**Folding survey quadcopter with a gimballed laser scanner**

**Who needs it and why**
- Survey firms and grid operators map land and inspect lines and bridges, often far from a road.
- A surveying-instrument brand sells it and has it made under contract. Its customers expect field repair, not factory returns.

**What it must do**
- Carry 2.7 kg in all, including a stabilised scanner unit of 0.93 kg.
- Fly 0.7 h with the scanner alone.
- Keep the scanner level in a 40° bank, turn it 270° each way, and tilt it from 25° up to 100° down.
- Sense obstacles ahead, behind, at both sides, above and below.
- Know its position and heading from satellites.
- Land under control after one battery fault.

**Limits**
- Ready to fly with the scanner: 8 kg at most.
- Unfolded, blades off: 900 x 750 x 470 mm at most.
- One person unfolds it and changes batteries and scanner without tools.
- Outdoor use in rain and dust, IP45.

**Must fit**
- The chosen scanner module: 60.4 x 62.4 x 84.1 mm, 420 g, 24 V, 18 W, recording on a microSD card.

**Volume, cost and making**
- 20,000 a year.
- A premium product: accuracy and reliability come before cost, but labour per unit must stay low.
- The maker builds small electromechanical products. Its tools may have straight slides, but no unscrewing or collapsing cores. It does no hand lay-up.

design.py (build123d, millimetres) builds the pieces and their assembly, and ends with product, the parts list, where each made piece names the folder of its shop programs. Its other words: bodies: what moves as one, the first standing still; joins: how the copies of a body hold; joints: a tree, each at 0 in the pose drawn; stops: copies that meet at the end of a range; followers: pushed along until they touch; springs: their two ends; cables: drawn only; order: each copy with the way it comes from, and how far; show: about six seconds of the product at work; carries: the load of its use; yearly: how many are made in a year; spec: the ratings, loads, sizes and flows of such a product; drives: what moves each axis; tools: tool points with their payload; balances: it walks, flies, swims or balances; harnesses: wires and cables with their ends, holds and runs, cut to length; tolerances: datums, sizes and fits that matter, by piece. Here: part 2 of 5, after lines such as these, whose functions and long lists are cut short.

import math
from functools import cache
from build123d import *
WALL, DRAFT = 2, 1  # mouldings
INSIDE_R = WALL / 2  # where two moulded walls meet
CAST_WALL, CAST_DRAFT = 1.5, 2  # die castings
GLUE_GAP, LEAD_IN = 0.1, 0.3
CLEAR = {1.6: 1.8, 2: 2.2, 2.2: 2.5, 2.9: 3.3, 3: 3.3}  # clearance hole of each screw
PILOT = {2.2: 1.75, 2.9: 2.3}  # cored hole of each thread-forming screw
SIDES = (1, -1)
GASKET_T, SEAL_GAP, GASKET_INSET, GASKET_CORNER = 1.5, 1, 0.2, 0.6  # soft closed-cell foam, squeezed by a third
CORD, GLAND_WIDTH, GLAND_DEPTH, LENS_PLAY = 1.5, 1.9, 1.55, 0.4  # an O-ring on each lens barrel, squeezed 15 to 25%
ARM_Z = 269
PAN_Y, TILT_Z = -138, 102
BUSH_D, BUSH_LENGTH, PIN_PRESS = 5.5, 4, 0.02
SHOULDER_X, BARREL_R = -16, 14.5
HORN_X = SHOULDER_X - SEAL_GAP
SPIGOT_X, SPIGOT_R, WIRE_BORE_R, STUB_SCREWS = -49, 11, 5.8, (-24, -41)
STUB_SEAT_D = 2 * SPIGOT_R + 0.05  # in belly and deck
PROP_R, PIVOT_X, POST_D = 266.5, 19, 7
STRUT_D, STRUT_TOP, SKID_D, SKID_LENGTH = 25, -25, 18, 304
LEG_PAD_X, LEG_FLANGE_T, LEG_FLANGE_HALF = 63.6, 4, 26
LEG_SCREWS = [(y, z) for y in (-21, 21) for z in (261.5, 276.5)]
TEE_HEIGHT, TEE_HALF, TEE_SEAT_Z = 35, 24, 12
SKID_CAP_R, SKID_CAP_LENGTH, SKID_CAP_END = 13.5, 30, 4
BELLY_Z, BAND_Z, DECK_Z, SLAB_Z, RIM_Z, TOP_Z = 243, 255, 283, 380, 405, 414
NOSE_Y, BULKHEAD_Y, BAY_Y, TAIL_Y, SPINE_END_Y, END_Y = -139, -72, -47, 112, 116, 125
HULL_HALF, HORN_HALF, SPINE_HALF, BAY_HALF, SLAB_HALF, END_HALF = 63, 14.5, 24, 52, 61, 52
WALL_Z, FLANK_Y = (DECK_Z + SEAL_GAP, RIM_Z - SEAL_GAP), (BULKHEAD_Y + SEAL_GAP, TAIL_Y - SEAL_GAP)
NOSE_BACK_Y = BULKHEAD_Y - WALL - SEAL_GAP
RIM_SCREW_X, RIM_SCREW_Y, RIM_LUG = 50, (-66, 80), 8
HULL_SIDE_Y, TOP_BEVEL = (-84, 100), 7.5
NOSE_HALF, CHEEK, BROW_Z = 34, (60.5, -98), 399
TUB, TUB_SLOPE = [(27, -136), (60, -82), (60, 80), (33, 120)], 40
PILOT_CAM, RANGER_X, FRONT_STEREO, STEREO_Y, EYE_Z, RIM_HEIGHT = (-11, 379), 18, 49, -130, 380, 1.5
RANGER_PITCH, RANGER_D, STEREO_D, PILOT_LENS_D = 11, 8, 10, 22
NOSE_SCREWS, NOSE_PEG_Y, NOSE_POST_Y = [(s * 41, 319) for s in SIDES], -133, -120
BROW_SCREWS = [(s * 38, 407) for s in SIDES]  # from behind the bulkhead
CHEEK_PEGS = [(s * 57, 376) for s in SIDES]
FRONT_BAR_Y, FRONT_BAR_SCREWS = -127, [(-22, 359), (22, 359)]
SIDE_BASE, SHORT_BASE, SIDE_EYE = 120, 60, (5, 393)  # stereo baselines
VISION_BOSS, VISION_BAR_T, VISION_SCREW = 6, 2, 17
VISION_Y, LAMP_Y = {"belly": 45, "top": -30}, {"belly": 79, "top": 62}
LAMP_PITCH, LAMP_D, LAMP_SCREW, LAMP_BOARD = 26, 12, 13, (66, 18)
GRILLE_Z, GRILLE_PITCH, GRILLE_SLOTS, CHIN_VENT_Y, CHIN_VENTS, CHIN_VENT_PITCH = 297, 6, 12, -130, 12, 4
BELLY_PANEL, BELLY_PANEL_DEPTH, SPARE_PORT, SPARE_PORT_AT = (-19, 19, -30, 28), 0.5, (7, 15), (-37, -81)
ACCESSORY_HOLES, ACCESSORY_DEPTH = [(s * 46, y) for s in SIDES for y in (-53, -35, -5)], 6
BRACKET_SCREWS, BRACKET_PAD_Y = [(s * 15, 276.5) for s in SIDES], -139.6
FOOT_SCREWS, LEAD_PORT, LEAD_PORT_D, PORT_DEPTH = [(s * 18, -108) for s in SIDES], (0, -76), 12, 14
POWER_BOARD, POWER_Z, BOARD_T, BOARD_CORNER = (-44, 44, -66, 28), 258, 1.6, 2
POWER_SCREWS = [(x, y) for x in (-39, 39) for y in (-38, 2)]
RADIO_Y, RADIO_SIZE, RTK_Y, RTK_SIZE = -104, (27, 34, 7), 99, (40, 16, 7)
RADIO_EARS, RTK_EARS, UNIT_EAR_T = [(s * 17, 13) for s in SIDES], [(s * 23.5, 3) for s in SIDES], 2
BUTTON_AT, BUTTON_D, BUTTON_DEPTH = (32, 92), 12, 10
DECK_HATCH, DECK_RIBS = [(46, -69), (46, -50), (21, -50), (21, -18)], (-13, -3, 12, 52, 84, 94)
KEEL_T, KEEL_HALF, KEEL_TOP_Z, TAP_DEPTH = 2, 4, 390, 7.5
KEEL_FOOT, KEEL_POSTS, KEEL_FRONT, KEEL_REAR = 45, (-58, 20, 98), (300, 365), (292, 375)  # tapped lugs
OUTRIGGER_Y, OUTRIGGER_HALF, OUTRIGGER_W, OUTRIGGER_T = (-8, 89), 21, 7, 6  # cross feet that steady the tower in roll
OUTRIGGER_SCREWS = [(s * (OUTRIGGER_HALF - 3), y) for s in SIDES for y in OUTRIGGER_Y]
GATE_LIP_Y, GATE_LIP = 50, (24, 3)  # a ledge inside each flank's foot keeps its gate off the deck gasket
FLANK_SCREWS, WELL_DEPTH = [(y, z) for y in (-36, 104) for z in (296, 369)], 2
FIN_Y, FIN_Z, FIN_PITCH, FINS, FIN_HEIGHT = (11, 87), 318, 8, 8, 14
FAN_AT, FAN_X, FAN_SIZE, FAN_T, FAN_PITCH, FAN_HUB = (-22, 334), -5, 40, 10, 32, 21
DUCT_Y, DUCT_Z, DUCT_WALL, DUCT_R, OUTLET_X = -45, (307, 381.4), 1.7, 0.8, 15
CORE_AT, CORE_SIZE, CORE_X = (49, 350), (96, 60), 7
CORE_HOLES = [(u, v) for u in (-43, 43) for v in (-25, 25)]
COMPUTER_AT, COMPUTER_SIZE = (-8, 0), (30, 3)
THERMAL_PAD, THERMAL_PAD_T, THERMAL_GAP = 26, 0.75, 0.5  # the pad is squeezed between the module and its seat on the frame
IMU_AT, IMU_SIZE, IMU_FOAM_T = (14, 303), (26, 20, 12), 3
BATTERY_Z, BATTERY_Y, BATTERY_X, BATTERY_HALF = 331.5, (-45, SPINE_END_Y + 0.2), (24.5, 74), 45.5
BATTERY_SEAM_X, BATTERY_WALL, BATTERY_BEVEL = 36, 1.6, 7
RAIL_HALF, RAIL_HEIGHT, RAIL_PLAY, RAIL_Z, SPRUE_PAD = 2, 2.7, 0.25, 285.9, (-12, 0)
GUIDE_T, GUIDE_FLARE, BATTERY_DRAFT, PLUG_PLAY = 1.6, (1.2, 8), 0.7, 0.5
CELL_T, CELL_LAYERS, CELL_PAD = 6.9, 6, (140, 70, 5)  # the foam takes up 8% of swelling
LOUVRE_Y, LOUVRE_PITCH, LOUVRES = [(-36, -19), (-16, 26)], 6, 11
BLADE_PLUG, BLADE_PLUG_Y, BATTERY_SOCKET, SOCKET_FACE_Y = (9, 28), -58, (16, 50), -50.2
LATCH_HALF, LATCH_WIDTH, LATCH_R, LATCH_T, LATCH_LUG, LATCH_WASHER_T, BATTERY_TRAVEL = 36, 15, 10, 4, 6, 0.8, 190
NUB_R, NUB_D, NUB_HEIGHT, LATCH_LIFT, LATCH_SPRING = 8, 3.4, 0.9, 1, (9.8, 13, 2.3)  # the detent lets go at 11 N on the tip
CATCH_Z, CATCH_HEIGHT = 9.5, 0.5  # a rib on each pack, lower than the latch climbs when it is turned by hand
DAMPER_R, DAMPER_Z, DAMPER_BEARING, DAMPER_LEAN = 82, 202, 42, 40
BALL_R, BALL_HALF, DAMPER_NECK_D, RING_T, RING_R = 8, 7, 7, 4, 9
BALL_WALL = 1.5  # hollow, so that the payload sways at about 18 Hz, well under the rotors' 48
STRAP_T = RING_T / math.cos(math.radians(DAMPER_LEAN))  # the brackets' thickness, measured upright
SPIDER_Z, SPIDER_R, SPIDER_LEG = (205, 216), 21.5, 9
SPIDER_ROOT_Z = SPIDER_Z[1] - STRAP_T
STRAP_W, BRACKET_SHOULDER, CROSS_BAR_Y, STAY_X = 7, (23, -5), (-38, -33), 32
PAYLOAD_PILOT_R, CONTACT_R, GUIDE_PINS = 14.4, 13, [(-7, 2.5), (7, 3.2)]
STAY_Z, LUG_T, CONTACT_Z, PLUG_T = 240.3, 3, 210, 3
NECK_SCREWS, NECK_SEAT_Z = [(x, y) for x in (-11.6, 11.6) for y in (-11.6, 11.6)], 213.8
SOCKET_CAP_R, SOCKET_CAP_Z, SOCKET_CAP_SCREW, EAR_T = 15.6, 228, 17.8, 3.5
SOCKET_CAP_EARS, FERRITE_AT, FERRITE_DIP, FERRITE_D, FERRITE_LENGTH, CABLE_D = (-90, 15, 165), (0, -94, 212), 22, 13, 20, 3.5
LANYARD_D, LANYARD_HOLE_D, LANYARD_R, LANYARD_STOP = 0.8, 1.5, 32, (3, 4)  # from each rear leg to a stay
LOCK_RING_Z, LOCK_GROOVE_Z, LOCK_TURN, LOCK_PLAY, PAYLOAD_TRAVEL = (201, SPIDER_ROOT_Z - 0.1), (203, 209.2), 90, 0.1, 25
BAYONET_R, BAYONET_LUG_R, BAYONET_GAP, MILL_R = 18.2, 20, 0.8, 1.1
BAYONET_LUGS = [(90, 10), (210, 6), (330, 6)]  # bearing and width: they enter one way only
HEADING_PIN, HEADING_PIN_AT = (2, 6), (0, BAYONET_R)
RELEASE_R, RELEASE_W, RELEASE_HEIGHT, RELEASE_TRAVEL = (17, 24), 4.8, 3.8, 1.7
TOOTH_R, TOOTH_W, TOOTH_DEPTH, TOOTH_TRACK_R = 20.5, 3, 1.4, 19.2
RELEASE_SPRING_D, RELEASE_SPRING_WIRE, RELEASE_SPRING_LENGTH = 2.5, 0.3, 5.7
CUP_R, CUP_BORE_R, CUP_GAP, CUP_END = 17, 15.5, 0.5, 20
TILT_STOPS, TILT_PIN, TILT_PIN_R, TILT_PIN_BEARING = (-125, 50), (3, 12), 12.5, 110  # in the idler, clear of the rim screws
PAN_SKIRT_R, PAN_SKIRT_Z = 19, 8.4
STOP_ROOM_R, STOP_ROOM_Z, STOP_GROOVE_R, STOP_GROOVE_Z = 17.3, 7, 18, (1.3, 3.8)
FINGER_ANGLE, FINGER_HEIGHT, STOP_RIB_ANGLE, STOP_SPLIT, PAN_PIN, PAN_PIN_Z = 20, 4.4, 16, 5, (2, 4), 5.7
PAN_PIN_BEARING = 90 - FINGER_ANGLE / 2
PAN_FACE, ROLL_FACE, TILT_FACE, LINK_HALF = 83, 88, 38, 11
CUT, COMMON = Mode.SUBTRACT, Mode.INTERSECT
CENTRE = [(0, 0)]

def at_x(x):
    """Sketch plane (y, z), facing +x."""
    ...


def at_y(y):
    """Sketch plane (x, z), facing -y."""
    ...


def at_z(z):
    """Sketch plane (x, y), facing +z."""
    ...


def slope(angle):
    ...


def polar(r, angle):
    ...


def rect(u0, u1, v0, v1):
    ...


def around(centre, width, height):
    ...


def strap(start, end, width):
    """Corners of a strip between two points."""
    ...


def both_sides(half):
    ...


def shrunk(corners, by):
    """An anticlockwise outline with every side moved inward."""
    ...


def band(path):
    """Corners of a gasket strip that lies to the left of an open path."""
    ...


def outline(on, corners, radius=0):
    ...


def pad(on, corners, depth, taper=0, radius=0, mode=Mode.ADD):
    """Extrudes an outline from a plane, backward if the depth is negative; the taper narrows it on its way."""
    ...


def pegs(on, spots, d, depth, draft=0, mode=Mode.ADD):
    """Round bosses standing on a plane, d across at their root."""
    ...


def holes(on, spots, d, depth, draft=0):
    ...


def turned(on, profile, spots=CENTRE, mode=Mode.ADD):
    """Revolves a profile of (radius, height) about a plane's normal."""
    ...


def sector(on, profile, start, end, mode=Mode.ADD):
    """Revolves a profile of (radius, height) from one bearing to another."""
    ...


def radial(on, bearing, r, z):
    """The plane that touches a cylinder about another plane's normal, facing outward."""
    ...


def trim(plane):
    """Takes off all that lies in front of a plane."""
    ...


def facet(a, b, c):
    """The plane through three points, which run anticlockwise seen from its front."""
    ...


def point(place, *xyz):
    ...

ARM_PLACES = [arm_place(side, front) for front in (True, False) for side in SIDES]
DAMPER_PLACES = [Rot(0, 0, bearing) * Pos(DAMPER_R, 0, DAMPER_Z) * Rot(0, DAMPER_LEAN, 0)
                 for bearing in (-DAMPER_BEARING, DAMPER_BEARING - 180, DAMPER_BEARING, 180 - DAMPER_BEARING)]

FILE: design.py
def make_skid_tee():
    r, bore = STRUT_D / 2 + 2.2, SKID_D / 2 + 0.03
    with BuildPart() as tee:
        turned(at_z(0), [(0, 0), (SKID_D / 2 + 1, 0), (r, TEE_SEAT_Z - 2), (r, TEE_HEIGHT), (0, TEE_HEIGHT)])
        turned(at_y(0), [(0, -TEE_HALF), (bore + 1.8, -TEE_HALF), (bore + 2.6, 0), (bore + 1.8, TEE_HALF), (0, TEE_HALF)])
        turned(at_z(0), [(0, 0), (7, 0), (STRUT_D / 2 - 1.5, TEE_SEAT_Z), (STRUT_D / 2 + 0.03, TEE_SEAT_Z), (STRUT_D / 2 + 0.25, TEE_HEIGHT), (0, TEE_HEIGHT)], mode=CUT)
        turned(at_y(0), [(0, -TEE_HALF), (bore + 0.22, -TEE_HALF), (bore, 0), (bore + 0.22, TEE_HALF), (0, TEE_HALF)], mode=CUT)
    return tee.part


def make_skid_cap():
    bore = SKID_D / 2 + 0.03
    with BuildPart() as cap:
        turned(at_z(0), [(0, 0), (SKID_CAP_R, 0), (SKID_CAP_R, 17), (bore + 1.8, 24), (bore + 1.6, SKID_CAP_LENGTH), (bore, SKID_CAP_LENGTH), (bore, SKID_CAP_END), (0, SKID_CAP_END)])
        fillet(cap.edges().group_by(Axis.Z)[0], 3)
    return cap.part


# ======== Fuselage ========
# Sensor and lamp seats: on a cover's inner face, z looking out, x along the baseline.
SIDE_SEAT = Plane((SLAB_HALF - WALL, *SIDE_EYE), (0, 1, 0), (1, 0, 0))
TAIL_SEAT = Plane((0, END_Y - WALL, SIDE_EYE[1]), (1, 0, 0), (0, 1, 0))
TOP_SEAT, TOP_LAMP_SEAT = (Plane((0, y["top"], TOP_Z - WALL), (1, 0, 0), (0, 0, 1)) for y in (VISION_Y, LAMP_Y))
BELLY_SEAT, BELLY_LAMP_SEAT = (Plane((0, y["belly"], BELLY_Z + WALL), (1, 0, 0), (0, 0, -1)) for y in (VISION_Y, LAMP_Y))


def pair(distance):
    return [(s * distance, 0) for s in SIDES]


def screw_bosses(seat, spots):
    pegs(seat, spots, 5, -VISION_BOSS, DRAFT)
    holes(seat.offset(-VISION_BOSS), spots, PILOT[2.2], VISION_BOSS - 0.3)


def windows(seat, spots, d, depth):
    """Bores for lens barrels, each with a lead-in for the O-ring."""
    holes(seat, spots, d + LENS_PLAY, depth, DRAFT)
    holes(seat, spots, d + 0.9, 0.3, 45)


def vision_seat(seat, baseline):
    """Rimmed windows for a stereo pair and a rangefinder, with two bosses behind them."""
    pegs(seat.offset(WALL), pair(baseline / 2), STEREO_D + 7, RIM_HEIGHT, 35)
    pad(seat.offset(WALL), around((0, 0), RANGER_PITCH + 15, 15), RIM_HEIGHT, 35, 7)
    windows(seat, pair(baseline / 2), STEREO_D, WALL + RIM_HEIGHT)
    windows(seat, pair(RANGER_PITCH / 2), RANGER_D, WALL + RIM_HEIGHT)
    screw_bosses(seat, pair(VISION_SCREW))


def lamp_seat(seat):
    holes(seat, [(0, 0), *pair(LAMP_PITCH)], LAMP_D + 2 * GLUE_GAP, WALL, DRAFT)
    screw_bosses(seat, pair(LAMP_SCREW))


def hull_outline():
    """The hull at its seam, with a horn for each arm."""
    front, rear = ([tuple(point(place, x, y)[:2]) for x, y in corners] for place, corners in (
        (ARM_PLACES[0], [(SPIGOT_X - 1, -HORN_HALF), (HORN_X, -HORN_HALF), (HORN_X, HORN_HALF)]),
        (ARM_PLACES[2], [(HORN_X, -HORN_HALF), (HORN_X, HORN_HALF), (HORN_X - 19, HORN_HALF)])))
    return both_sides([(NOSE_HALF, NOSE_Y), *front, (HULL_HALF, HULL_SIDE_Y[0]), (HULL_HALF, HULL_SIDE_Y[1]), *rear])


@cache
def hull_form(side, inset=0):
    """The deck (1) or the belly (-1)."""
    with BuildPart() as form:
        pad(at_z(ARM_Z), shrunk(hull_outline(), inset), side * (DECK_Z - ARM_Z - inset), DRAFT, 2 - inset / 4)
        if inset:
            fillet(form.faces().sort_by(Axis.Z, reverse=side > 0)[0].edges(), INSIDE_R)
        if side < 0:
            pad(at_z(BAND_Z + inset), shrunk(both_sides(TUB), inset / 2), BELLY_Z - BAND_Z, TUB_SLOPE, 14)
            floor, ledge, _ = form.faces().filter_by(Plane.XY).sort_by(Axis.Z)
            fillet(floor.edges() if inset else ledge.inner_wires()[0].edges(), INSIDE_R)
    return form.part


def hull_half(side):
    """The shell with its saddles for the four stubs and its pads for the leg sockets."""
    reach = DECK_Z - ARM_Z - WALL
    floor = ARM_Z + side * reach
    with BuildPart() as half:
        add(hull_form(side))
        add(hull_form(side, WALL), mode=CUT)
        for place in ARM_PLACES:
            inside, screws = Plane(place).offset(side * reach), [(x, 0) for x in STUB_SCREWS]
            pegs(inside, screws, 7.5, -side * 2.5, 3)
            pad(inside, around((STUB_SCREWS[1] + 6, 0), 1.9, 2 * HORN_HALF - 2.4), -side * (reach - 4), DRAFT)
            holes(Plane(place * at_x(SPIGOT_X).location), CENTRE, STUB_SEAT_D, SHOULDER_X - SPIGOT_X + 1)
            holes(inside.offset(side * WALL), screws, CLEAR[3], -side * 5)
        screws = [(y, z) for y, z in LEG_SCREWS if (z - ARM_Z) * side > 0]
        for s in SIDES:
            pad(at_x(s * (HULL_HALF - 1)), rect(-LEG_FLANGE_HALF, LEG_FLANGE_HALF, ARM_Z, floor), s * (LEG_PAD_X - HULL_HALF + 1))
            for y, z in screws:
                with BuildPart():
                    pad(at_z(floor + side * 10), around((s * (HULL_HALF - 5.5), y), 10, 6.2), z - side * 3 - floor - side * 10, DRAFT, 1)
                    add(hull_form(side, WALL / 2), mode=COMMON)
            holes(at_x(s * LEG_PAD_X), screws, PILOT[2.9], -s * 9.6)
        trim(Plane((0, 0, ARM_Z + side * SEAL_GAP / 2), z_dir=(0, 0, -side)))
    return half.part


def module_screws():
    return [(x, centre + y) for centre, ears in ((RADIO_Y, RADIO_EARS), (RTK_Y, RTK_EARS)) for x, y in ears]


def make_belly():
    floor = at_z(BELLY_Z + WALL)
    with BuildPart() as belly:
        add(hull_half(-1))
        vision_seat(BELLY_SEAT, SHORT_BASE)
        lamp_seat(BELLY_LAMP_SEAT)
        for spots, top in ((POWER_SCREWS, POWER_Z), (FOOT_SCREWS, BAND_Z)):
            pegs(floor, spots, 6.6, top - BELLY_Z - WALL, DRAFT)
        holes(at_z(POWER_Z), POWER_SCREWS, PILOT[2.9], -10)
        holes(at_z(BAND_Z), FOOT_SCREWS, PILOT[2.9], BELLY_Z - BAND_Z)
        holes(floor, [LEAD_PORT], LEAD_PORT_D + 0.1, -WALL)
        pad(at_z(BELLY_Z), around(SPARE_PORT_AT, *SPARE_PORT), WALL, -6, 1, CUT)
        pad(at_z(BELLY_Z), rect(*BELLY_PANEL), BELLY_PANEL_DEPTH, 30, 3, CUT)
        pegs(floor, ACCESSORY_HOLES, 5, ACCESSORY_DEPTH - 0.5, DRAFT)
        holes(at_z(BELLY_Z), ACCESSORY_HOLES, PILOT[2.9], ACCESSORY_DEPTH, 0.5)
        boss = RADIO_SIZE[2] - UNIT_EAR_T
        pegs(floor, module_screws(), 5.2, boss, DRAFT)
        holes(floor.offset(boss), module_screws(), PILOT[2.2], -boss - 0.2)
        for k in range(CHIN_VENTS):
            pad(at_z(BAND_Z), around(((k - (CHIN_VENTS - 1) / 2) * CHIN_VENT_PITCH, CHIN_VENT_Y), 2.4, 6.5), BELLY_Z - BAND_Z, DRAFT, 0.8, CUT)
    return belly.part


def rail_guides(side, front, back):
    """Outlines of the two ribs beside a battery's rail, flared where it enters"""
    (out, length), inner = GUIDE_FLARE, RAIL_HALF + RAIL_PLAY
    edge = [(inner, front), (inner, back - length), (inner + out, back)]
    return [[(side * BATTERY_SEAM_X + s * x, y) for x, y in (*edge, *[(x + GUIDE_T, y) for x, y in reversed(edge)])] for s in SIDES]


BEARER_X = HULL_HALF - 5
BEARER_Z = RAIL_Z + (BEARER_X - GUIDE_T / 2 - BATTERY_SEAM_X - RAIL_HALF) * slope(BATTERY_DRAFT)


def make_deck():
    with BuildPart() as deck:
        add(hull_half(1))
        pad(at_z(DECK_Z - WALL), both_sides(DECK_HATCH), WALL, DRAFT, 3, CUT)
        holes(at_z(DECK_Z), [(0, KEEL_FOOT), *OUTRIGGER_SCREWS], CLEAR[3], -WALL)
        for s in SIDES:  # two ribs guide each battery's rail, and a third carries its outer edge
            for rib in rail_guides(s, BATTERY_Y[0], HULL_SIDE_Y[1]):
                pad(at_z(DECK_Z), rib, RAIL_Z - DECK_Z, DRAFT, 0.6)
            pad(at_z(DECK_Z), strap((s * BEARER_X, BATTERY_Y[0]), (s * BEARER_X, HULL_SIDE_Y[1]), GUIDE_T), BEARER_Z - DECK_Z, DRAFT, 0.6)
        pegs(at_z(DECK_Z), [SPRUE_PAD], 4.2, BEARER_Z - DECK_Z, 3)
        for y in DECK_RIBS:
            pad(at_z(DECK_Z - WALL), around((0, y), 2 * HULL_HALF - 2.4, 1.5), -5, DRAFT)
        for x, z in BRACKET_SCREWS:
            pad(at_z(DECK_Z - 1), around((x, NOSE_Y + 5.5), 6, 9), z - 3 - DECK_Z + 1, DRAFT, 1)
        pegs(at_y(NOSE_Y + 1), BRACKET_SCREWS, 9, NOSE_Y + 1 - BRACKET_PAD_Y, 10)
        holes(at_y(BRACKET_PAD_Y), BRACKET_SCREWS, PILOT[2.9], -8)
    return deck.part


def fan_screws():
    return [(FAN_AT[0] + s * FAN_PITCH / 2, FAN_AT[1] + s * FAN_PITCH / 2) for s in SIDES]


def core_screws():
    return [(CORE_AT[0] + u, CORE_AT[1] + v) for u, v in CORE_HOLES]


def frame_taps():
    """The centre frame's M3 holes: mouth and direction."""
    well = SPINE_HALF - WELL_DEPTH - WALL
    return [((0, KEEL_FOOT, DECK_Z), (0, 0, 1)), *[((0, y, TOP_Z - WALL), (0, 0, -1)) for y in KEEL_POSTS],
            *[((0, BULKHEAD_Y, z), (0, 1, 0)) for z in KEEL_FRONT], *[((0, SPINE_END_Y - WALL, z), (0, -1, 0)) for z in (*KEEL_REAR, BATTERY_Z)],
            *[((s * well, y, z), (-s, 0, 0)) for s in SIDES for y, z in FLANK_SCREWS],
            *[((CORE_X, y, z), (-1, 0, 0)) for y, z in core_screws()], *[((FAN_X, y, z), (1, 0, 0)) for y, z in fan_screws()]]


def frame_casting(stock=0.8):
    """Upright backbone and heat sink, which carries bulkhead, flanks, tail and top. stock: under its cross feet"""
    back, face = SPINE_END_Y - WALL, KEEL_T / 2
    edge = [(BULKHEAD_Y, DECK_Z), (back - 9, DECK_Z), (back, DECK_Z + 4.7), (back, KEEL_TOP_Z), (BULKHEAD_Y, KEEL_TOP_Z)]
    lugs = [rect(KEEL_FOOT - 3.3, KEEL_FOOT + 3.3, DECK_Z + 1, DECK_Z + 12), *[rect(y - 3.3, y + 3.3, KEEL_TOP_Z - 1.5, TOP_Z - WALL) for y in KEEL_POSTS],
            *[rect(BULKHEAD_Y + 1, BULKHEAD_Y + 12, z - 3.3, z + 3.3) for z in KEEL_FRONT], *[rect(back - 12, back - 1, z - 3.3, z + 3.3) for z in (*KEEL_REAR, BATTERY_Z)]]
    with BuildPart() as frame:
        pad(at_x(0), edge, KEEL_HALF, CAST_DRAFT, 4)
        pad(at_x(KEEL_HALF), shrunk(edge, 2.2), face - KEEL_HALF, 6, 2, CUT)
        for lug in lugs:
            pad(at_x(0), lug, KEEL_HALF - 0.7, 3, 0.8)
        for y in OUTRIGGER_Y:
            pad(at_x(0), strap((y, DECK_Z - stock), (y, DECK_Z + OUTRIGGER_T), OUTRIGGER_W), OUTRIGGER_HALF, 1.2, 0.6)
        pegs(at_x(0), FLANK_SCREWS, 7, SPINE_HALF - WELL_DEPTH - WALL, 1.3)
        mirror(about=Plane.YZ)
        pegs(at_x(face), core_screws(), 6.8, CORE_X - face, 3)
        pegs(at_x(-face), fan_screws(), 6.8, FAN_X + face, 3)
        turned(at_x(0), [(FAN_SIZE / 2 - 1.7, -face), (FAN_SIZE / 2 + 0.5, -face), (FAN_SIZE / 2 + 0.2, FAN_X), (FAN_SIZE / 2 - 1.3, FAN_X)], [FAN_AT])
        for k in range(FINS):
            pad(at_x(-face), rect(*FIN_Y, FIN_Z + k * FIN_PITCH - 1, FIN_Z + k * FIN_PITCH + 1), -FIN_HEIGHT, 1.7)
        seat = (CORE_AT[0] + COMPUTER_AT[0], CORE_AT[1] + COMPUTER_AT[1])
        pad(at_x(face), around(seat, COMPUTER_SIZE[0], COMPUTER_SIZE[0]), CORE_X - COMPUTER_SIZE[1] - THERMAL_GAP - face, 10, 2)
        for side in SIDES:
            holes(at_x(0), [FAN_AT], FAN_SIZE - 4, side * face, -8)
    return frame.part


def make_centre_frame():
    with BuildPart() as frame:
        add(frame_casting())
        split(bisect_by=at_z(DECK_Z))
        holes(at_z(DECK_Z), OUTRIGGER_SCREWS, 3, OUTRIGGER_T)
        add([Solid.make_cylinder(1.5, TAP_DEPTH, Plane(mouth, z_dir=along)) for mouth, along in frame_taps()], mode=CUT)
        add([Solid.make_cylinder(1.25, TAP_DEPTH + 1.5, Plane(mouth, z_dir=along)) for mouth, along in frame_taps()], mode=CUT)
    return frame.part


def flank_form(inset=0):
    """Narrow spine between the batteries, intake bay ahead of them, sensor slab above them."""
    with BuildPart() as form:
        pad(at_x(0), rect(BULKHEAD_Y - 9, TAIL_Y + 9, DECK_Z - 9, RIM_Z + 9), SPINE_HALF - inset)
        pad(at_x(0), rect(BULKHEAD_Y - 8, BAY_Y + 0.5 - inset, DECK_Z - 8, RIM_Z), BAY_HALF - inset, DRAFT)
        pad(at_x(0), rect(BULKHEAD_Y - 7, TAIL_Y + 7, SLAB_Z - 0.5 + inset, RIM_Z + 7), SLAB_HALF - inset, DRAFT)
        fillet(form.faces().sort_by(Axis.X)[-1].edges().sort_by(Axis.Z)[0], INSIDE_R + WALL - inset)
        pad(at_x(0), rect(*FLANK_Y, *WALL_Z), SLAB_HALF + 1, mode=COMMON)
        bay_corner = form.edges().filter_by(Axis.Z).sort_by_distance((BAY_HALF, BAY_Y, BATTERY_Z))[0]
        fillet(bay_corner if inset else [edge for edge in form.part.edges() if edge.is_interior], INSIDE_R)
    return form.part


def rim_screws():
    """These draw the top cover's edge down onto its gasket."""
    return [(s * RIM_SCREW_X, y) for s in SIDES for y in RIM_SCREW_Y]


@cache
def make_left_flank():
    with BuildPart() as flank:
        add(flank_form())
        add(flank_form(WALL), mode=CUT)
        pad(at_x(SPINE_HALF - WALL), around((GATE_LIP_Y, WALL_Z[0]), GATE_LIP[0], 2 * WALL), -GATE_LIP[1], 3, 1)
        split(bisect_by=at_z(WALL_Z[0]))
        vision_seat(SIDE_SEAT, SIDE_BASE)
        for rib in rail_guides(1, BATTERY_Y[0] + 2, FLANK_Y[1] - 1):
            pad(at_z(SLAB_Z + 1), rib, BATTERY_Z + BATTERY_HALF + RAIL_PLAY - SLAB_Z - 1, DRAFT, 0.6)
        with BuildSketch(at_x(BAY_HALF)):  # air intake
            with Locations([((BULKHEAD_Y + BAY_Y) / 2 - 0.5, GRILLE_Z + k * GRILLE_PITCH) for k in range(GRILLE_SLOTS)]):
                SlotOverall(16, 3)
        extrude(amount=-WALL, mode=CUT)
        pegs(at_x(SPINE_HALF - WALL), FLANK_SCREWS, 11, -WELL_DEPTH, 15)
        holes(at_x(SPINE_HALF), FLANK_SCREWS, 7.4, -WELL_DEPTH, 15)
        holes(at_x(SPINE_HALF), FLANK_SCREWS, CLEAR[3], -5)
        pad(at_y(BAY_Y + 1), around((BATTERY_SEAM_X, BATTERY_Z), BLADE_PLUG[0] + 1.5, BLADE_PLUG[1] + 1.5), 4, DRAFT, 1.5, CUT)  # for the battery's plug
        for y in RIM_SCREW_Y:
            pad(at_x(SLAB_HALF - WALL), around((y, WALL_Z[1]), 5.4, 2 * RIM_LUG), RIM_SCREW_X - 3 - SLAB_HALF + WALL, DRAFT, 1)
        trim(at_z(WALL_Z[1]))
        holes(at_z(WALL_Z[1]), rim_screws()[:2], PILOT[2.2], 1.2 - RIM_LUG)
    return flank.part


def make_right_flank():
    """Its two ribs duct the fan's air along the fins to the tail."""
    (low, high), back, lead, t, wall = DUCT_Z, FLANK_Y[1] - 0.5, FAN_AT[0], DUCT_WALL, at_x(WALL - SPINE_HALF)
    hood = [(lead - 3, low), (lead - 3, low + t), (DUCT_Y + t, low + t), (DUCT_Y + t, high - t), (back, high - t), (back, high), (DUCT_Y, high), (DUCT_Y, low)]
    with BuildPart() as flank:
        mirror(make_left_flank(), Plane.YZ)
        with BuildPart() as duct:
            pad(wall, rect(DUCT_Y - WALL, back + WALL, low - WALL, high + WALL), -WALL)
            for rib in (hood, rect(lead + 3, back, low, low + t)):
                pad(wall, rib, SPINE_HALF - WALL - KEEL_T / 2 - 0.5, 0.7, DUCT_R)
            fillet([edge for edge in duct.edges().group_by(Axis.X)[2] if low - 1 < edge.center().Z < high + 1 and DUCT_Y - 1 < edge.center().Y < back + 1], DUCT_R)
            pad(wall, rect(DUCT_Y - WALL, FLANK_Y[1], low - WALL, high), SPINE_HALF, 0.7, mode=COMMON)
    return flank.part


@cache
def nose_form(inset=0):
    """Flat face, slanting cheeks, and a roof that rises to the top cover."""
    with BuildPart() as form:
        plan = both_sides([(NOSE_HALF, NOSE_Y), CHEEK, (SLAB_HALF + 0.4, BULKHEAD_Y + 20)])
        pad(at_z(DECK_Z - 20), shrunk(plan, inset), TOP_Z - DECK_Z + 40)
        trim(facet((0, NOSE_Y, BROW_Z), (1, NOSE_Y, BROW_Z), (0, NOSE_BACK_Y, TOP_Z)).offset(-inset))
        for s in SIDES:
            bevel = [(s * CHEEK[0], CHEEK[1], BROW_Z), (s * SLAB_HALF, NOSE_BACK_Y, TOP_Z - TOP_BEVEL), (s * (SLAB_HALF - TOP_BEVEL), NOSE_BACK_Y, TOP_Z)]
            trim(facet(*bevel[::s]).offset(-inset))
        fillet(form.edges(), 4 - inset)
        pad(at_z(WALL_Z[0]), rect(-70, 70, NOSE_Y - 1, NOSE_BACK_Y), TOP_Z, mode=COMMON)
    return form.part


def front_eyes():
    return [(s * FRONT_STEREO, EYE_Z) for s in SIDES], [(RANGER_X, EYE_Z + s * RANGER_PITCH / 2) for s in SIDES]


def nose_skin():
    with BuildPart() as skin:
        add(nose_form())
        pegs(at_y(NOSE_Y), [PILOT_CAM], PILOT_LENS_D + 10, 3, 30)
        pad(at_y(NOSE_Y), around((RANGER_X, EYE_Z), 17, RANGER_PITCH + 17), 3, 30, 8)
        pegs(at_y(STEREO_Y), front_eyes()[0], STEREO_D + 5, -34, -5.5)
        pegs(at_y(NOSE_PEG_Y), NOSE_SCREWS, 8, NOSE_PEG_Y - NOSE_POST_Y, -10)
        pegs(at_y(CHEEK[1] - 10), CHEEK_PEGS, 5, -14, -2)
    return skin.part

def make_nose_cover():
    stereo, ranger = front_eyes()
    with BuildPart() as nose:
        add(nose_skin())
        add(nose_form(WALL), mode=CUT)
        with BuildPart():
            pegs(at_y(NOSE_POST_Y), NOSE_SCREWS, 6.6, 14, -DRAFT)
            for x, z in BROW_SCREWS:
                pad(at_y(NOSE_BACK_Y - 50), rect(x - 3.4, x + 3.4, z - 3.4, TOP_Z + 2), -50, 0.6, 2.8)
            add(nose_form(WALL / 2), mode=COMMON)
        holes(at_y(NOSE_POST_Y), NOSE_SCREWS, CLEAR[2.9] + 0.2, NOSE_POST_Y - NOSE_PEG_Y, 0.5)
        holes(at_y(NOSE_BACK_Y), BROW_SCREWS, PILOT[2.9], 10)
        windows(at_y(NOSE_Y + WALL), [PILOT_CAM], PILOT_LENS_D, 5)
        windows(at_y(NOSE_Y + WALL), ranger, RANGER_D, 5)
        holes(at_y(STEREO_Y), stereo, STEREO_D + 0.2, -34, -5)
        pegs(at_y(NOSE_Y + WALL), FRONT_BAR_SCREWS, 5.2, NOSE_Y + WALL - FRONT_BAR_Y, DRAFT)
        holes(at_y(FRONT_BAR_Y), FRONT_BAR_SCREWS, PILOT[2.2], 8)
    return nose.part


def battery_socket_screws():
    return [(s * BATTERY_SEAM_X, BATTERY_Z + t * (BATTERY_SOCKET[1] / 2 - 4)) for s in SIDES for t in SIDES]


ARCH = [(SLAB_HALF, WALL_Z[0]), (SLAB_HALF, TOP_Z - TOP_BEVEL), (SLAB_HALF - TOP_BEVEL, TOP_Z)]


def make_bulkhead():
    """Lies between two gaskets, carries the nose on two posts and two stand-offs, and holds the battery sockets"""
    front = BULKHEAD_Y - WALL
    with BuildPart() as bulkhead:
        pad(at_y(BULKHEAD_Y), both_sides(ARCH), WALL, DRAFT, 1)
        pegs(at_y(front), NOSE_SCREWS, 12, front - NOSE_POST_Y, 3.5)
        holes(at_y(BULKHEAD_Y), NOSE_SCREWS, 8.4, front - NOSE_POST_Y - 7, 3.5)
        holes(at_y(NOSE_POST_Y), NOSE_SCREWS, PILOT[2.9], -10)
        pegs(at_y(front), BROW_SCREWS, 6.6, SEAL_GAP, 3)
        holes(at_y(BULKHEAD_Y), BROW_SCREWS, CLEAR[2.9], WALL + SEAL_GAP)
        pad(at_y(BULKHEAD_Y), rect(-40, 40, 374, 402), WALL, DRAFT, 5, CUT)
        holes(at_y(BULKHEAD_Y), [*[(0, z) for z in KEEL_FRONT], *battery_socket_screws()], CLEAR[3], WALL)
    return bulkhead.part


def top_form(inset=0):
    plan = both_sides([(SLAB_HALF, BULKHEAD_Y - 30), (SLAB_HALF, TAIL_Y), (END_HALF, END_Y)])
    skirt = TOP_Z - TOP_BEVEL - inset / 2
    with BuildPart() as form:
        pad(at_z(RIM_Z), shrunk(plan, inset), skirt - RIM_Z)
        pad(at_z(skirt), shrunk(plan, inset), TOP_Z - inset - skirt, 45)
        if inset:
            fillet(form.edges() - form.edges().group_by(Axis.Z)[0], INSIDE_R)
    return form.part


def make_top_cover():
    with BuildPart() as cover:
        add(top_form())
        add(top_form(WALL), mode=CUT)
        trim(at_y(FLANK_Y[0]))
        vision_seat(TOP_SEAT, SHORT_BASE)
        lamp_seat(TOP_LAMP_SEAT)
        holes(at_z(TOP_Z), [(0, y) for y in KEEL_POSTS], CLEAR[3], -WALL)
        holes(at_z(TOP_Z), [BUTTON_AT], BUTTON_D + 0.1, -WALL)
        pegs(at_z(TOP_Z - WALL), rim_screws(), 5.4, WALL_Z[1] - TOP_Z + WALL, DRAFT)
        holes(at_z(WALL_Z[1]), rim_screws(), CLEAR[2.2] + 0.15, TOP_Z - WALL_Z[1], 0.5)
    return cover.part


TAIL_PLAN = both_sides([(SLAB_HALF + 9, TAIL_Y - 13), (END_HALF, END_Y)])


def tail_form(inset=0):
    with BuildPart() as form:
        pad(at_y(TAIL_Y), rect(-SLAB_HALF - 9, SLAB_HALF + 9, SLAB_Z + inset, RIM_Z + 9), TAIL_Y - END_Y + inset, DRAFT)
        pad(at_z(DECK_Z), shrunk(TAIL_PLAN, inset), WALL_Z[1] - DECK_Z, mode=COMMON)
        pad(at_y(TAIL_Y), shrunk(rect(-SPINE_HALF, SPINE_HALF, WALL_Z[0], SLAB_Z + 9), inset), TAIL_Y - SPINE_END_Y + inset, DRAFT)
        creases = form.part.edges() - form.edges().group_by(Axis.Y)[0] - form.edges().group_by(Axis.Z)[-1]
        fillet([edge for edge in creases if edge.is_interior != bool(inset)], INSIDE_R)
    return form.part


NUB_SEATS = [(u, BATTERY_Z + v) for u, v in (polar(NUB_R, 90 * k) for k in range(4))]  # for the latch's nubs, shut and open


def make_tail_cover():
    back, pivot, lug = at_y(SPINE_END_Y), (0, BATTERY_Z), (LATCH_WIDTH + LATCH_LUG) / 2
    rows = [GRILLE_Z + k * GRILLE_PITCH for k in range(GRILLE_SLOTS)]
    with BuildPart() as tail:
        add(tail_form())
        add(tail_form(WALL), mode=CUT)
        vision_seat(TAIL_SEAT, SHORT_BASE)
        pegs(back, [pivot], POST_D + 0.1, SPINE_END_Y - BATTERY_Y[1] - LATCH_T - LATCH_SPRING[2], 0.6)
        holes(at_y(BATTERY_Y[1]), NUB_SEATS, NUB_D + 0.1, NUB_HEIGHT + 0.1, 45)
        holes(at_y(TAIL_Y), [pivot, *[(0, z) for z in KEEL_REAR]], CLEAR[3], -12)
        with BuildSketch(back):
            with Locations([(s * OUTLET_X, z) for s in SIDES for z in rows if abs(z - BATTERY_Z + s * lug) > LATCH_LUG]):  # air in on the left, out on the right
                SlotOverall(9, 3)
        extrude(amount=WALL, mode=CUT)
        for s in SIDES:  # each lug stops the latch both ways
            pad(back, around((s * lug, BATTERY_Z - s * lug), LATCH_LUG, LATCH_LUG), -2.4, DRAFT, 0.6)
    return tail.part


def make_battery_latch():
    """Quarter-turn toggle, sprung against both packs; its two nubs must climb out of the tail cover before it turns. z points aft."""
    with BuildPart() as latch:
        pad(at_z(0), around((0, 0), 2 * LATCH_HALF, LATCH_WIDTH), LATCH_T - 1, DRAFT, 6)
        pegs(at_z(0), CENTRE, 2 * LATCH_R, 9, 2)
        pad(at_z(0), around((0, 0), 2 * LATCH_HALF - 6, 2.6), 8.5, DRAFT, 1)
        holes(at_z(LATCH_T), CENTRE, 14, 6, -2)
        pegs(at_z(LATCH_T), CENTRE, LATCH_SPRING[0] - 0.2, LATCH_SPRING[2] - LATCH_LIFT, 2)  # meets the washer before the spring is solid
        holes(at_z(0), CENTRE, POST_D + 0.3, 9, -0.6)
        pegs(at_z(0), pair(NUB_R), NUB_D, -NUB_HEIGHT, 45)
    return latch.part


def battery_form(side, inset=0):
    """The outer (1) or inner (-1) part of a pack, from its seam."""
    depth = BATTERY_X[side > 0] - BATTERY_SEAM_X - side * inset
    with BuildPart() as form:
        pad(at_x(BATTERY_SEAM_X), shrunk(rect(*BATTERY_Y, -BATTERY_HALF, BATTERY_HALF), inset), depth, BATTERY_DRAFT, 5 - inset)
        if side > 0:
            for s in SIDES:
                trim(Plane((BATTERY_X[1], 0, s * (BATTERY_HALF - BATTERY_BEVEL)), z_dir=(1, 0, s)).offset(-inset))
                trim(Plane((BATTERY_X[1], BATTERY_Y[s > 0] - s * 3.5, 0), z_dir=(1, s, 0)).offset(-inset))
        if inset:
            fillet(form.edges() - form.faces().sort_by(Axis.X, reverse=side < 0)[0].edges(), BATTERY_WALL / 2)
    return form.part


def battery_half(side):
    seam, rim = at_x(BATTERY_SEAM_X), rect(*BATTERY_Y, -BATTERY_HALF, BATTERY_HALF)
    with BuildPart() as half:
        add(battery_form(side))
        pad(seam, rect(BATTERY_Y[0] + 6, BATTERY_Y[1] - 6, -BATTERY_HALF - RAIL_HEIGHT, BATTERY_HALF + RAIL_HEIGHT), side * RAIL_HALF, DRAFT, 2.5)
        if side < 0:  # stops the latch from turning while the pack pushes it off its detents
            pad(seam, [(BATTERY_Y[1] + h, CATCH_Z + v) for h, v in ((-1, -1), (CATCH_HEIGHT, CATCH_HEIGHT), (CATCH_HEIGHT, 3), (-1, 4.5))], -10, BATTERY_DRAFT)
        add(battery_form(side, BATTERY_WALL), mode=CUT)
        with BuildPart(mode=CUT if side > 0 else Mode.ADD):  # the lid's tongue makes a shear weld in the case's rebate
            pad(seam, shrunk(rim, BATTERY_WALL / 2), 1.5 + 0.1 * side, DRAFT, 5 - BATTERY_WALL / 2)
            if side < 0:
                pad(seam, shrunk(rim, BATTERY_WALL), 2, -DRAFT, 5 - BATTERY_WALL, CUT)
        for s in SIDES:
            pad(seam, around((BATTERY_Y[0], 0), 8, BLADE_PLUG[1] + 0.4), s * (BLADE_PLUG[0] / 2 + GLUE_GAP), DRAFT, mode=CUT)
    return half.part


def make_battery_case():
    with BuildPart() as case:
        add(battery_half(1))
        with BuildSketch(at_x(BATTERY_X[1])):
            for start, end in LOUVRE_Y:
                with Locations(((start + end) / 2, 0)), GridLocations(0, LOUVRE_PITCH, 1, LOUVRES):
                    SlotOverall(end - start, 3)
        extrude(amount=-BATTERY_WALL, mode=CUT)
    return case.part


def make_battery_lid():
    return battery_half(-1)


def flat_board(corners, thickness, screws, d):
    with BuildPart() as board:
        pad(at_z(0), corners, thickness, radius=BOARD_CORNER)
        holes(at_z(0), screws, d, thickness)
    return board.part


def make_power_board():
    return flat_board(rect(*POWER_BOARD), BOARD_T, POWER_SCREWS, 3.2)


def make_core_board():
    return flat_board(around((0, 0), *CORE_SIZE), BOARD_T, CORE_HOLES, 3.2)


def make_lamp_board():
    return flat_board(around((0, 0), *LAMP_BOARD), BOARD_T, pair(LAMP_SCREW), 2.7)


def make_lamp_lens():
    r = LAMP_D / 2
    with BuildPart() as lens:
        turned(at_z(0), [(r - 1.4, -1.2), (r + 2, -1.2), (r + 2, 0), (r, 0), (r - 0.2, 4), (r - 2, 5.6), (0, 6), (0, 4.5), (r - 2.7, 4.2), (r - 1.6, 3.2)])
    return lens.part


def sheet_pad(width, height, thickness):
    with BuildPart() as part:
        pad(at_z(0), around((0, 0), width, height), thickness, radius=2)
    return part.part


def make_isolator_pad():
    return sheet_pad(*IMU_SIZE[:2], IMU_FOAM_T)


def make_cell_pad():
    return sheet_pad(*CELL_PAD)


def make_thermal_pad():
    return sheet_pad(THERMAL_PAD, THERMAL_PAD, THERMAL_PAD_T)


# ======== Gaskets: self-adhesive foam ========
def hull_band(first, corners, last):
    """The hull's seam from one stub to the next. first, last: an arm's number and the side of its spigot."""
    start, end = (tuple(point(ARM_PLACES[arm], HORN_X, side * SPIGOT_R)[:2]) for arm, side in (first, last))
    return band([start, *[hull_outline()[k] for k in corners], end])


def plug_window(margin):
    return around((0, 0), BLADE_PLUG[0] + margin, BLADE_PLUG[1] + margin)


FOOTPRINT = both_sides([(NOSE_HALF, NOSE_Y), CHEEK, (SLAB_HALF, BULKHEAD_Y), (BAY_HALF, BULKHEAD_Y), (BAY_HALF, BAY_Y), (SPINE_HALF, BAY_Y), (SPINE_HALF, SPINE_END_Y)])
GASKETS = {  # outline, then openings
    "bow": [hull_band((1, 1), range(-3, 3), (0, -1))],
    "side": [hull_band((0, 1), range(3, 7), (2, -1))],
    "stern": [hull_band((2, 1), range(7, 11), (3, -1))],
    "deck": [shrunk(FOOTPRINT, GASKET_INSET), shrunk(FOOTPRINT, GASKET_INSET + WALL)],
    "nose": [band(both_sides(ARCH))],
    "bulkhead": [band(both_sides([(BAY_HALF, WALL_Z[0]), (BAY_HALF, SLAB_Z + 0.3), (SLAB_HALF, SLAB_Z + 0.3), *ARCH[1:]]))],
    "tail": [band([(SPINE_HALF, WALL_Z[0]), (SPINE_HALF, SLAB_Z), (SLAB_HALF, SLAB_Z), (SLAB_HALF, WALL_Z[1])])],
    "top": [band(both_sides([(SLAB_HALF, FLANK_Y[0]), (SLAB_HALF, TAIL_Y), (END_HALF, END_Y)]))],
    "socket": [plug_window(7), plug_window(1.5)],
}


def gasket(name):
    edge, *openings = GASKETS[name]
    with BuildPart() as part:
        pad(at_z(0), edge, GASKET_T, radius=GASKET_CORNER)
        for opening in openings:
            pad(at_z(0), opening, GASKET_T, radius=GASKET_CORNER, mode=CUT)
    return part.part


def make_bow_gasket():
    return gasket("bow")


def make_side_gasket():
    return gasket("side")


def make_stern_gasket():
    return gasket("stern")


def make_deck_gasket():
    return gasket("deck")


def make_nose_gasket():
    return gasket("nose")


def make_bulkhead_gasket():
    return gasket("bulkhead")


def make_tail_gasket():
    return gasket("tail")


def make_top_gasket():
    return gasket("top")


def make_socket_gasket():
    return gasket("socket")


def make_stub_gasket():
    return washer(2 * SPIGOT_R, 2 * BARREL_R - 2, GASKET_T)


# ======== Damped mount ========
def ring_centre(place, side):
    """In plan, the middle of a damper's upper (1) or lower (-1) ring."""
    return tuple(point(place, 0, 0, side * (BALL_HALF + RING_T / 2))[:2])


def ring_plane(place, side):
    """The underside of that ring."""
    return Plane(place).offset(BALL_HALF if side > 0 else -BALL_HALF - RING_T)


def roof(top, planes):
    """The solid on which a bracket's underside lies."""
    with BuildPart() as solid:
        pad(at_z(0), around((0, 0), 300, 300), top)
        for plane in planes:
            trim(plane)
    return solid.part


def spider_roof():
    return roof(SPIDER_Z[1] - STRAP_T, [ring_plane(place, -1) for place in DAMPER_PLACES])


def rear_bracket_roof():
    return roof(BELLY_Z - STRAP_T, [ring_plane(place, 1) for place in DAMPER_PLACES[2:]])


def front_bracket_roof():
    planes = [ring_plane(place, 1) for place in DAMPER_PLACES[:2]]
    top, low = (planes[0].intersect(Axis((x - STRAP_W, y, 0), (0, 0, 1))) for x, y in (BRACKET_SHOULDER, ring_centre(DAMPER_PLACES[0], 1)))
    with BuildPart() as solid:
        add(roof(DECK_Z, planes))
        with BuildPart(mode=CUT):  # flat between the struts
            pad(at_z(0), rect(-150, 150, CROSS_BAR_Y[0] - 5, 150), DECK_Z)
            split(bisect_by=facet(low, top, (0, top.Y, top.Z)), keep=Keep.TOP)
    return solid.part


def draped(under, strips, rings):
    """Strips and rings, laid one strap thick on a roof. Their sides lean in by the draft, from their true size at the height given."""
    with BuildPart() as part:
        for corners, z in strips:
            pad(at_z(z - 40), shrunk(corners, -40 * slope(DRAFT)), 80, DRAFT)
        pegs(at_z(DAMPER_Z - 25), rings, 2 * RING_R + 1, 50, DRAFT)
        add(under.moved(Pos(0, 0, STRAP_T)), mode=COMMON)
        add(under, mode=CUT)
    return part.part


def damper_holes(places, side):
    for place in places:
        holes(ring_plane(place, side).offset(-1), CENTRE, DAMPER_NECK_D, RING_T + 2)


def front_bracket_casting():
    x, y = ring_centre(DAMPER_PLACES[0], 1)
    back, (sx, sy) = BRACKET_PAD_Y - PAN_Y, BRACKET_SHOULDER
    strips = [*[(strap((s * (sx - 3), sy + 4), (s * x, y), STRAP_W), BELLY_Z - 4) for s in SIDES],
              (rect(-sx, sx, back - 6, back + 3), ARM_Z), (rect(-STAY_X - 10, STAY_X + 10, *CROSS_BAR_Y), STAY_Z)]
    with BuildPart() as bracket:
        add(draped(front_bracket_roof(), strips, [(x, y), (-x, y)]))
        with BuildPart():
            for u, z in BRACKET_SCREWS:
                pad(at_z(z - 16), rect(u - 4.5, u + 4.5, back - LUG_T - 16 * slope(DRAFT), back + 3), 20, DRAFT)
            for u, z in stay_screws():
                pad(at_z(z - 8), rect(u - 3.2, u + 3.2, CROSS_BAR_Y[0] - 8 * slope(DRAFT), CROSS_BAR_Y[1] + 8 * slope(DRAFT)), 11, DRAFT)
            add(front_bracket_roof(), mode=CUT)
        trim(Plane((0, back, BRACKET_SCREWS[0][1] - 4), z_dir=(0, 1, slope(0.6))))
    return bracket.part


def stay_screws():
    return [(s * STAY_X, STAY_Z) for s in SIDES]


def make_front_bracket():
    with BuildPart() as bracket:
        add(front_bracket_casting())
        damper_holes(DAMPER_PLACES[:2], 1)
        holes(at_y(0), BRACKET_SCREWS, CLEAR[2.9], 6)
        holes(at_y(CROSS_BAR_Y[1] + 1), stay_screws(), CLEAR[2], 8)
    return bracket.part


def rear_bracket_casting():
    """Foot bar under the belly, two struts down to the rear dampers, two stays forward to the front bracket."""
    x, y = ring_centre(DAMPER_PLACES[2], 1)
    foot = FOOT_SCREWS[0][1] - PAN_Y
    strips = [(around((0, foot), 2 * STAY_X + 7, 9), STAY_Z), *[(strap((s * STAY_X, foot - 1), (s * x, y), STRAP_W), DAMPER_Z + 22) for s in SIDES],
              *[(rect(s * STAY_X - 2.7, s * STAY_X + 2.7, CROSS_BAR_Y[1], foot + 2), BELLY_Z - STRAP_T) for s in SIDES]]
    return draped(rear_bracket_roof(), strips, [(x, y), (-x, y)])


def make_rear_bracket():
    with BuildPart() as bracket:
        add(rear_bracket_casting())
        damper_holes(DAMPER_PLACES[2:], 1)
        holes(at_z(BELLY_Z), [(x, y - PAN_Y) for x, y in FOOT_SCREWS], CLEAR[2.9], -6)
        holes(at_y(CROSS_BAR_Y[1]), stay_screws(), 2, -6)
        holes(at_y(CROSS_BAR_Y[1]), stay_screws(), 1.6, -7.5)
        holes(at_z(BELLY_Z), pair(STAY_X), LANYARD_HOLE_D, -6)
    return bracket.part


RELEASE = Plane(Rot(0, 0, 180))  # x points out through the release button
LANYARD_HOLES = [polar(LANYARD_R, bearing) for bearing in (DAMPER_BEARING, 180 - DAMPER_BEARING)]


def spider_casting():
    """Four legs round the payload socket."""
    rings, top = [ring_centre(place, -1) for place in DAMPER_PLACES], SPIDER_Z[1]
    root, pilot = SPIDER_ROOT_Z, PAYLOAD_PILOT_R - 0.1
    with BuildPart() as spider:
        add(draped(spider_roof(), [(strap(end, (-end[0], -end[1]), SPIDER_LEG), DAMPER_Z) for end in rings[:2]], rings))
        holes(at_z(top), CENTRE, 2 * SPIDER_R - 2, -STRAP_T - 1)
        turned(at_z(0), [(CONTACT_R, top), (SPIDER_R - 0.2, top), (SPIDER_R, root), (pilot, root), (pilot - 0.1, root - 0.6), (CONTACT_R + 0.3, root - 0.6)])
        holes(at_z(NECK_SEAT_Z), NECK_SCREWS, 4, 3, -4)
        pad(RELEASE.offset(root), strap((RELEASE_R[0] - RELEASE_TRAVEL - 0.1, 0), (RELEASE_R[1], 0), RELEASE_W + 0.4), RELEASE_HEIGHT + 0.1, 1.5, mode=CUT)
    return spider.part


def cap_screws():
    return [polar(SOCKET_CAP_SCREW, angle) for angle in SOCKET_CAP_EARS]


def make_spider():
    top = at_z(SPIDER_Z[1])
    with BuildPart() as spider:
        add(spider_casting())
        damper_holes(DAMPER_PLACES, -1)
        holes(top, cap_screws(), 2, -STRAP_T)
        holes(top, NECK_SCREWS, CLEAR[2], -STRAP_T)
        holes(top, LANYARD_HOLES, LANYARD_HOLE_D, -STRAP_T)
    return spider.part


def bayonet_outline():
    with BuildSketch() as lugs:
        for bearing, width in BAYONET_LUGS:
            Polygon(*strap((0, 0), polar(SPIDER_R, bearing), width), align=None)
        Circle(BAYONET_LUG_R, mode=COMMON)
        Circle(BAYONET_R)
        fillet([v for edge in lugs.edges().filter_by(GeomType.LINE) for v in edge.vertices() if Vector(v).length < BAYONET_R + 0.1], MILL_R)
    return lugs.sketch


def tooth_pocket():
    return outline(RELEASE, strap((RELEASE_R[0] - RELEASE_TRAVEL - 3, 0), (SPIDER_R, 0), RELEASE_W + 0.4), MILL_R)


def make_payload_neck():
    """Takes the payload's pilot inside, and carries the lock ring on its lugs."""
    low, root, pilot = SPIDER_Z[0] + LOCK_PLAY / 2, SPIDER_ROOT_Z, PAYLOAD_PILOT_R
    with BuildPart() as part:
        extrude(at_z(low) * bayonet_outline(), LOCK_GROOVE_Z[1] - low, dir=(0, 0, 1))
        pegs(at_z(root), CENTRE, 2 * BAYONET_R, LOCK_GROOVE_Z[1] - root)
        turned(at_z(0), [(0, low), (pilot + LEAD_IN, low), (pilot, low + LEAD_IN), (pilot, root), (0, root)], mode=CUT)
        extrude(at_z(LOCK_GROOVE_Z[1]) * tooth_pocket(), 2, dir=(0, 0, 1), mode=CUT)
        holes(at_z(low), NECK_SCREWS, 2, root - low)
        holes(at_z(low), [HEADING_PIN_AT], HEADING_PIN[0] - PIN_PRESS, root - low)
    return part.part


def make_release_button():
    """Sprung outward; its tooth drops into the lock ring's notch, and the shoulder beside it keeps the button in."""
    (back, face), half = RELEASE_R, RELEASE_W / 2
    shoulder, seat = math.sqrt(TOOTH_TRACK_R ** 2 - half ** 2), back - RELEASE_TRAVEL + RELEASE_SPRING_LENGTH
    with BuildPart() as button:
        pad(at_z(0), rect(back, face, -half, half), RELEASE_HEIGHT, DRAFT)
        fillet(button.edges().filter_by(lambda edge: edge.center().X > face - 1 and edge.center().Z > 0.1), 0.8)
        pad(at_z(0), [(back, -half), (shoulder, -half), (shoulder, -TOOTH_W / 2), (TOOTH_R, -TOOTH_W / 2), (TOOTH_R, TOOTH_W / 2), (back, TOOTH_W / 2)], -TOOTH_DEPTH)
        pad(at_z(RELEASE_HEIGHT), strap((back - 1, 0), (seat + 0.02, 0), RELEASE_SPRING_D + 0.2), -RELEASE_SPRING_D - 0.1, DRAFT, mode=CUT)
    return button.part


def make_release_spring():
    return washer(RELEASE_SPRING_D - 2 * RELEASE_SPRING_WIRE, RELEASE_SPRING_D, RELEASE_SPRING_LENGTH)


def damper_hollow(grow=0):
    with BuildPart() as hollow:
        Sphere(BALL_R - BALL_WALL + grow)
        Box(2 * BALL_R, 2 * BALL_R, 2 * (BALL_HALF - BALL_WALL + grow), mode=COMMON)
        pegs(at_z(0), CENTRE, DAMPER_NECK_D - 2 * (BALL_WALL - grow), -60)
    return hollow.part


def make_damper():
    """Hollow silicone ball with a neck and lip at each end, and a tail to pull it through its ring."""
    r, lip = DAMPER_NECK_D / 2, BALL_HALF + RING_T
    with BuildPart() as damper:
        with BuildSketch(Plane.XZ):
            with BuildLine():
                Polyline((5.5, BALL_HALF - 1), (5.5, BALL_HALF), (r, BALL_HALF), (r, lip), (5, lip), (5, lip + 1), (2.4, lip + 3), (2.4, lip + 12), (0, lip + 12),
                         (0, -lip - 2), (5.2, -lip - 2), (6, -lip - 1), (6, -lip), (r, -lip), (r, -BALL_HALF), (5.5, -BALL_HALF), (5.5, 1 - BALL_HALF))
                ThreePointArc((5.5, 1 - BALL_HALF), (BALL_R, 0), (5.5, BALL_HALF - 1))
            make_face()
        revolve(axis=Axis.Z)
        add(damper_hollow(), mode=CUT)
    return damper.part


def socket_cap_form(inset=0):
    with BuildPart() as form:
        pegs(at_z(SPIDER_Z[1]), CENTRE, 2 * (SOCKET_CAP_R - inset), SOCKET_CAP_Z - SPIDER_Z[1] - inset, 3)
        fillet(form.edges().group_by(Axis.Z)[-1], 2.5 - inset)
    return form.part


def make_socket_cap():
    foot = SPIDER_Z[1]
    with BuildPart() as cap:
        add(socket_cap_form())
        for angle in SOCKET_CAP_EARS:
            pad(at_z(foot), strap((0, 0), polar(SPIDER_R, angle), 6), EAR_T, DRAFT, 2.5)
        add(socket_cap_form(1.6), mode=CUT)
        holes(at_z(foot), cap_screws(), CLEAR[2], EAR_T)
        pad(at_z(foot), around((0, SOCKET_CAP_R), 6, 8), 8, 3, mode=CUT)  # for the lead
    return cap.part


def pan_housing_profiles():
    """Outside and inside, from the mouth upward."""
    face, seat, pilot, ledge = TILT_Z + PAN_FACE, SPIDER_Z[0], PAYLOAD_PILOT_R - 0.05, CONTACT_Z - PLUG_T
    skirt = [(PAN_SKIRT_R - 0.4, face + CUP_GAP), (PAN_SKIRT_R, face + CUP_GAP + 0.4), (PAN_SKIRT_R, face + PAN_SKIRT_Z), (CUP_R, face + PAN_SKIRT_Z)]
    return ([*skirt, (CUP_R, seat), (pilot, seat), (pilot, CONTACT_Z - 0.5), (pilot - 0.5, CONTACT_Z)],
            [(STOP_ROOM_R, face + CUP_GAP), (STOP_ROOM_R, face + STOP_ROOM_Z), (CUP_BORE_R + LEAD_IN, face + STOP_ROOM_Z), (CUP_BORE_R, face + STOP_ROOM_Z + LEAD_IN), (CUP_BORE_R, seat - 1.5),
             (CONTACT_R + 1.1, seat - 1.5), (CONTACT_R - 0.7, seat + 0.3), (CONTACT_R - 0.7, ledge), (CONTACT_R, ledge), (CONTACT_R, CONTACT_Z)])


def make_pan_housing():
    """Holds the pan motor, and its stop ring in the skirt; its pilot enters the neck, and its lugs lie on the lock ring's lip."""
    (outside, inside), motor, lugs = pan_housing_profiles(), at_z(TILT_Z + PAN_FACE), at_z(LOCK_GROOVE_Z[0])
    with BuildPart() as housing:
        extrude(lugs * bayonet_outline(), SPIDER_Z[0] - LOCK_GROOVE_Z[0], dir=(0, 0, 1))
        holes(lugs, CENTRE, 2 * CUP_R - 1, 3)
        holes(lugs, [HEADING_PIN_AT], HEADING_PIN[0] + 0.1, 3)
        turned(at_z(0), [*outside, *reversed(inside)])
        turned(motor, rect(CUP_R, STOP_GROOVE_R, *STOP_GROOVE_Z), mode=CUT)
        holes(radial(motor, PAN_PIN_BEARING, PAN_SKIRT_R, PAN_PIN_Z), CENTRE, PAN_PIN[0] - PIN_PRESS, -2.5)
        seat_holes(HOUSING_SEATS)
    return housing.part


def lug_gaps():
    """They lie under the lugs when the ring is open."""
    return [outline(Plane(Rot(0, 0, bearing - LOCK_TURN)), strap((BAYONET_R - 5, 0), (BAYONET_LUG_R + 0.2, 0), width + 2 * BAYONET_GAP), MILL_R) for bearing, width in BAYONET_LUGS]


def tooth_track():
    """The arc in which the release button's tooth runs, whose end stops the open ring, and the notch that locks it."""
    with BuildSketch(RELEASE) as track:
        SlotArc(Edge.make_circle(TOOTH_TRACK_R - MILL_R, start_angle=-LOCK_TURN - 2.1, end_angle=0), 2 * MILL_R)
    return [track.sketch, outline(RELEASE, strap((BAYONET_R - 2, 0), (SPIDER_R + 2, 0), TOOTH_W + LOCK_PLAY), MILL_R)]


def make_lock_ring():
    (low, top), (lip, hanger), bore = LOCK_RING_Z, LOCK_GROOVE_Z, BAYONET_R + LOCK_PLAY / 2
    with BuildPart() as ring:
        turned(at_z(0), [(bore, low + LEAD_IN), (bore + LEAD_IN, low), (SPIDER_R - LEAD_IN, low), (SPIDER_R, low + LEAD_IN), (SPIDER_R, top), (bore, top)])
        turned(at_z(0), rect(BAYONET_R, BAYONET_LUG_R + LOCK_PLAY, lip, hanger), mode=CUT)
        for gap in lug_gaps():
            extrude(at_z(low) * gap, lip - low + 0.1, dir=(0, 0, 1), mode=CUT)
        for cut in tooth_track():
            extrude(at_z(top) * cut, top - hanger + 0.1, dir=(0, 0, -1), mode=CUT)
    return ring.part


def make_stop_ring():
    """Split, and sprung into the pan housing. The pan arm's finger takes its rib along until that meets the pin"""
    (low, high), inner = STOP_GROOVE_Z, STOP_ROOM_R - 0.2
    with BuildPart() as ring:
        turned(at_z(0), rect(inner, STOP_GROOVE_R - 0.1, low, high - 0.2))
        pad(at_z(0), strap((0, 0), (PAN_SKIRT_R, 0), STOP_SPLIT), high, mode=CUT)
        sector(at_z(0), [(CUP_BORE_R + 0.1, low), (inner + 0.05, low), (inner - 0.05, STOP_ROOM_Z - 0.2), (CUP_BORE_R + 0.2, STOP_ROOM_Z - 0.2)], 180 - STOP_RIB_ANGLE / 2, 180 + STOP_RIB_ANGLE / 2)
    return ring.part


# ======== Gimbal ========
ROTOR_TURN = {"pan": 0, "roll": 90, "tilt": -90, "idler": -90}  # brings each rotor's wire slot round to its link
PIN_ON_PIN = 2 * math.degrees(math.asin(TILT_PIN[0] / 2 / TILT_PIN_R))
MOVING_PIN = polar(TILT_PIN_R, TILT_PIN_BEARING - ROTOR_TURN["idler"])
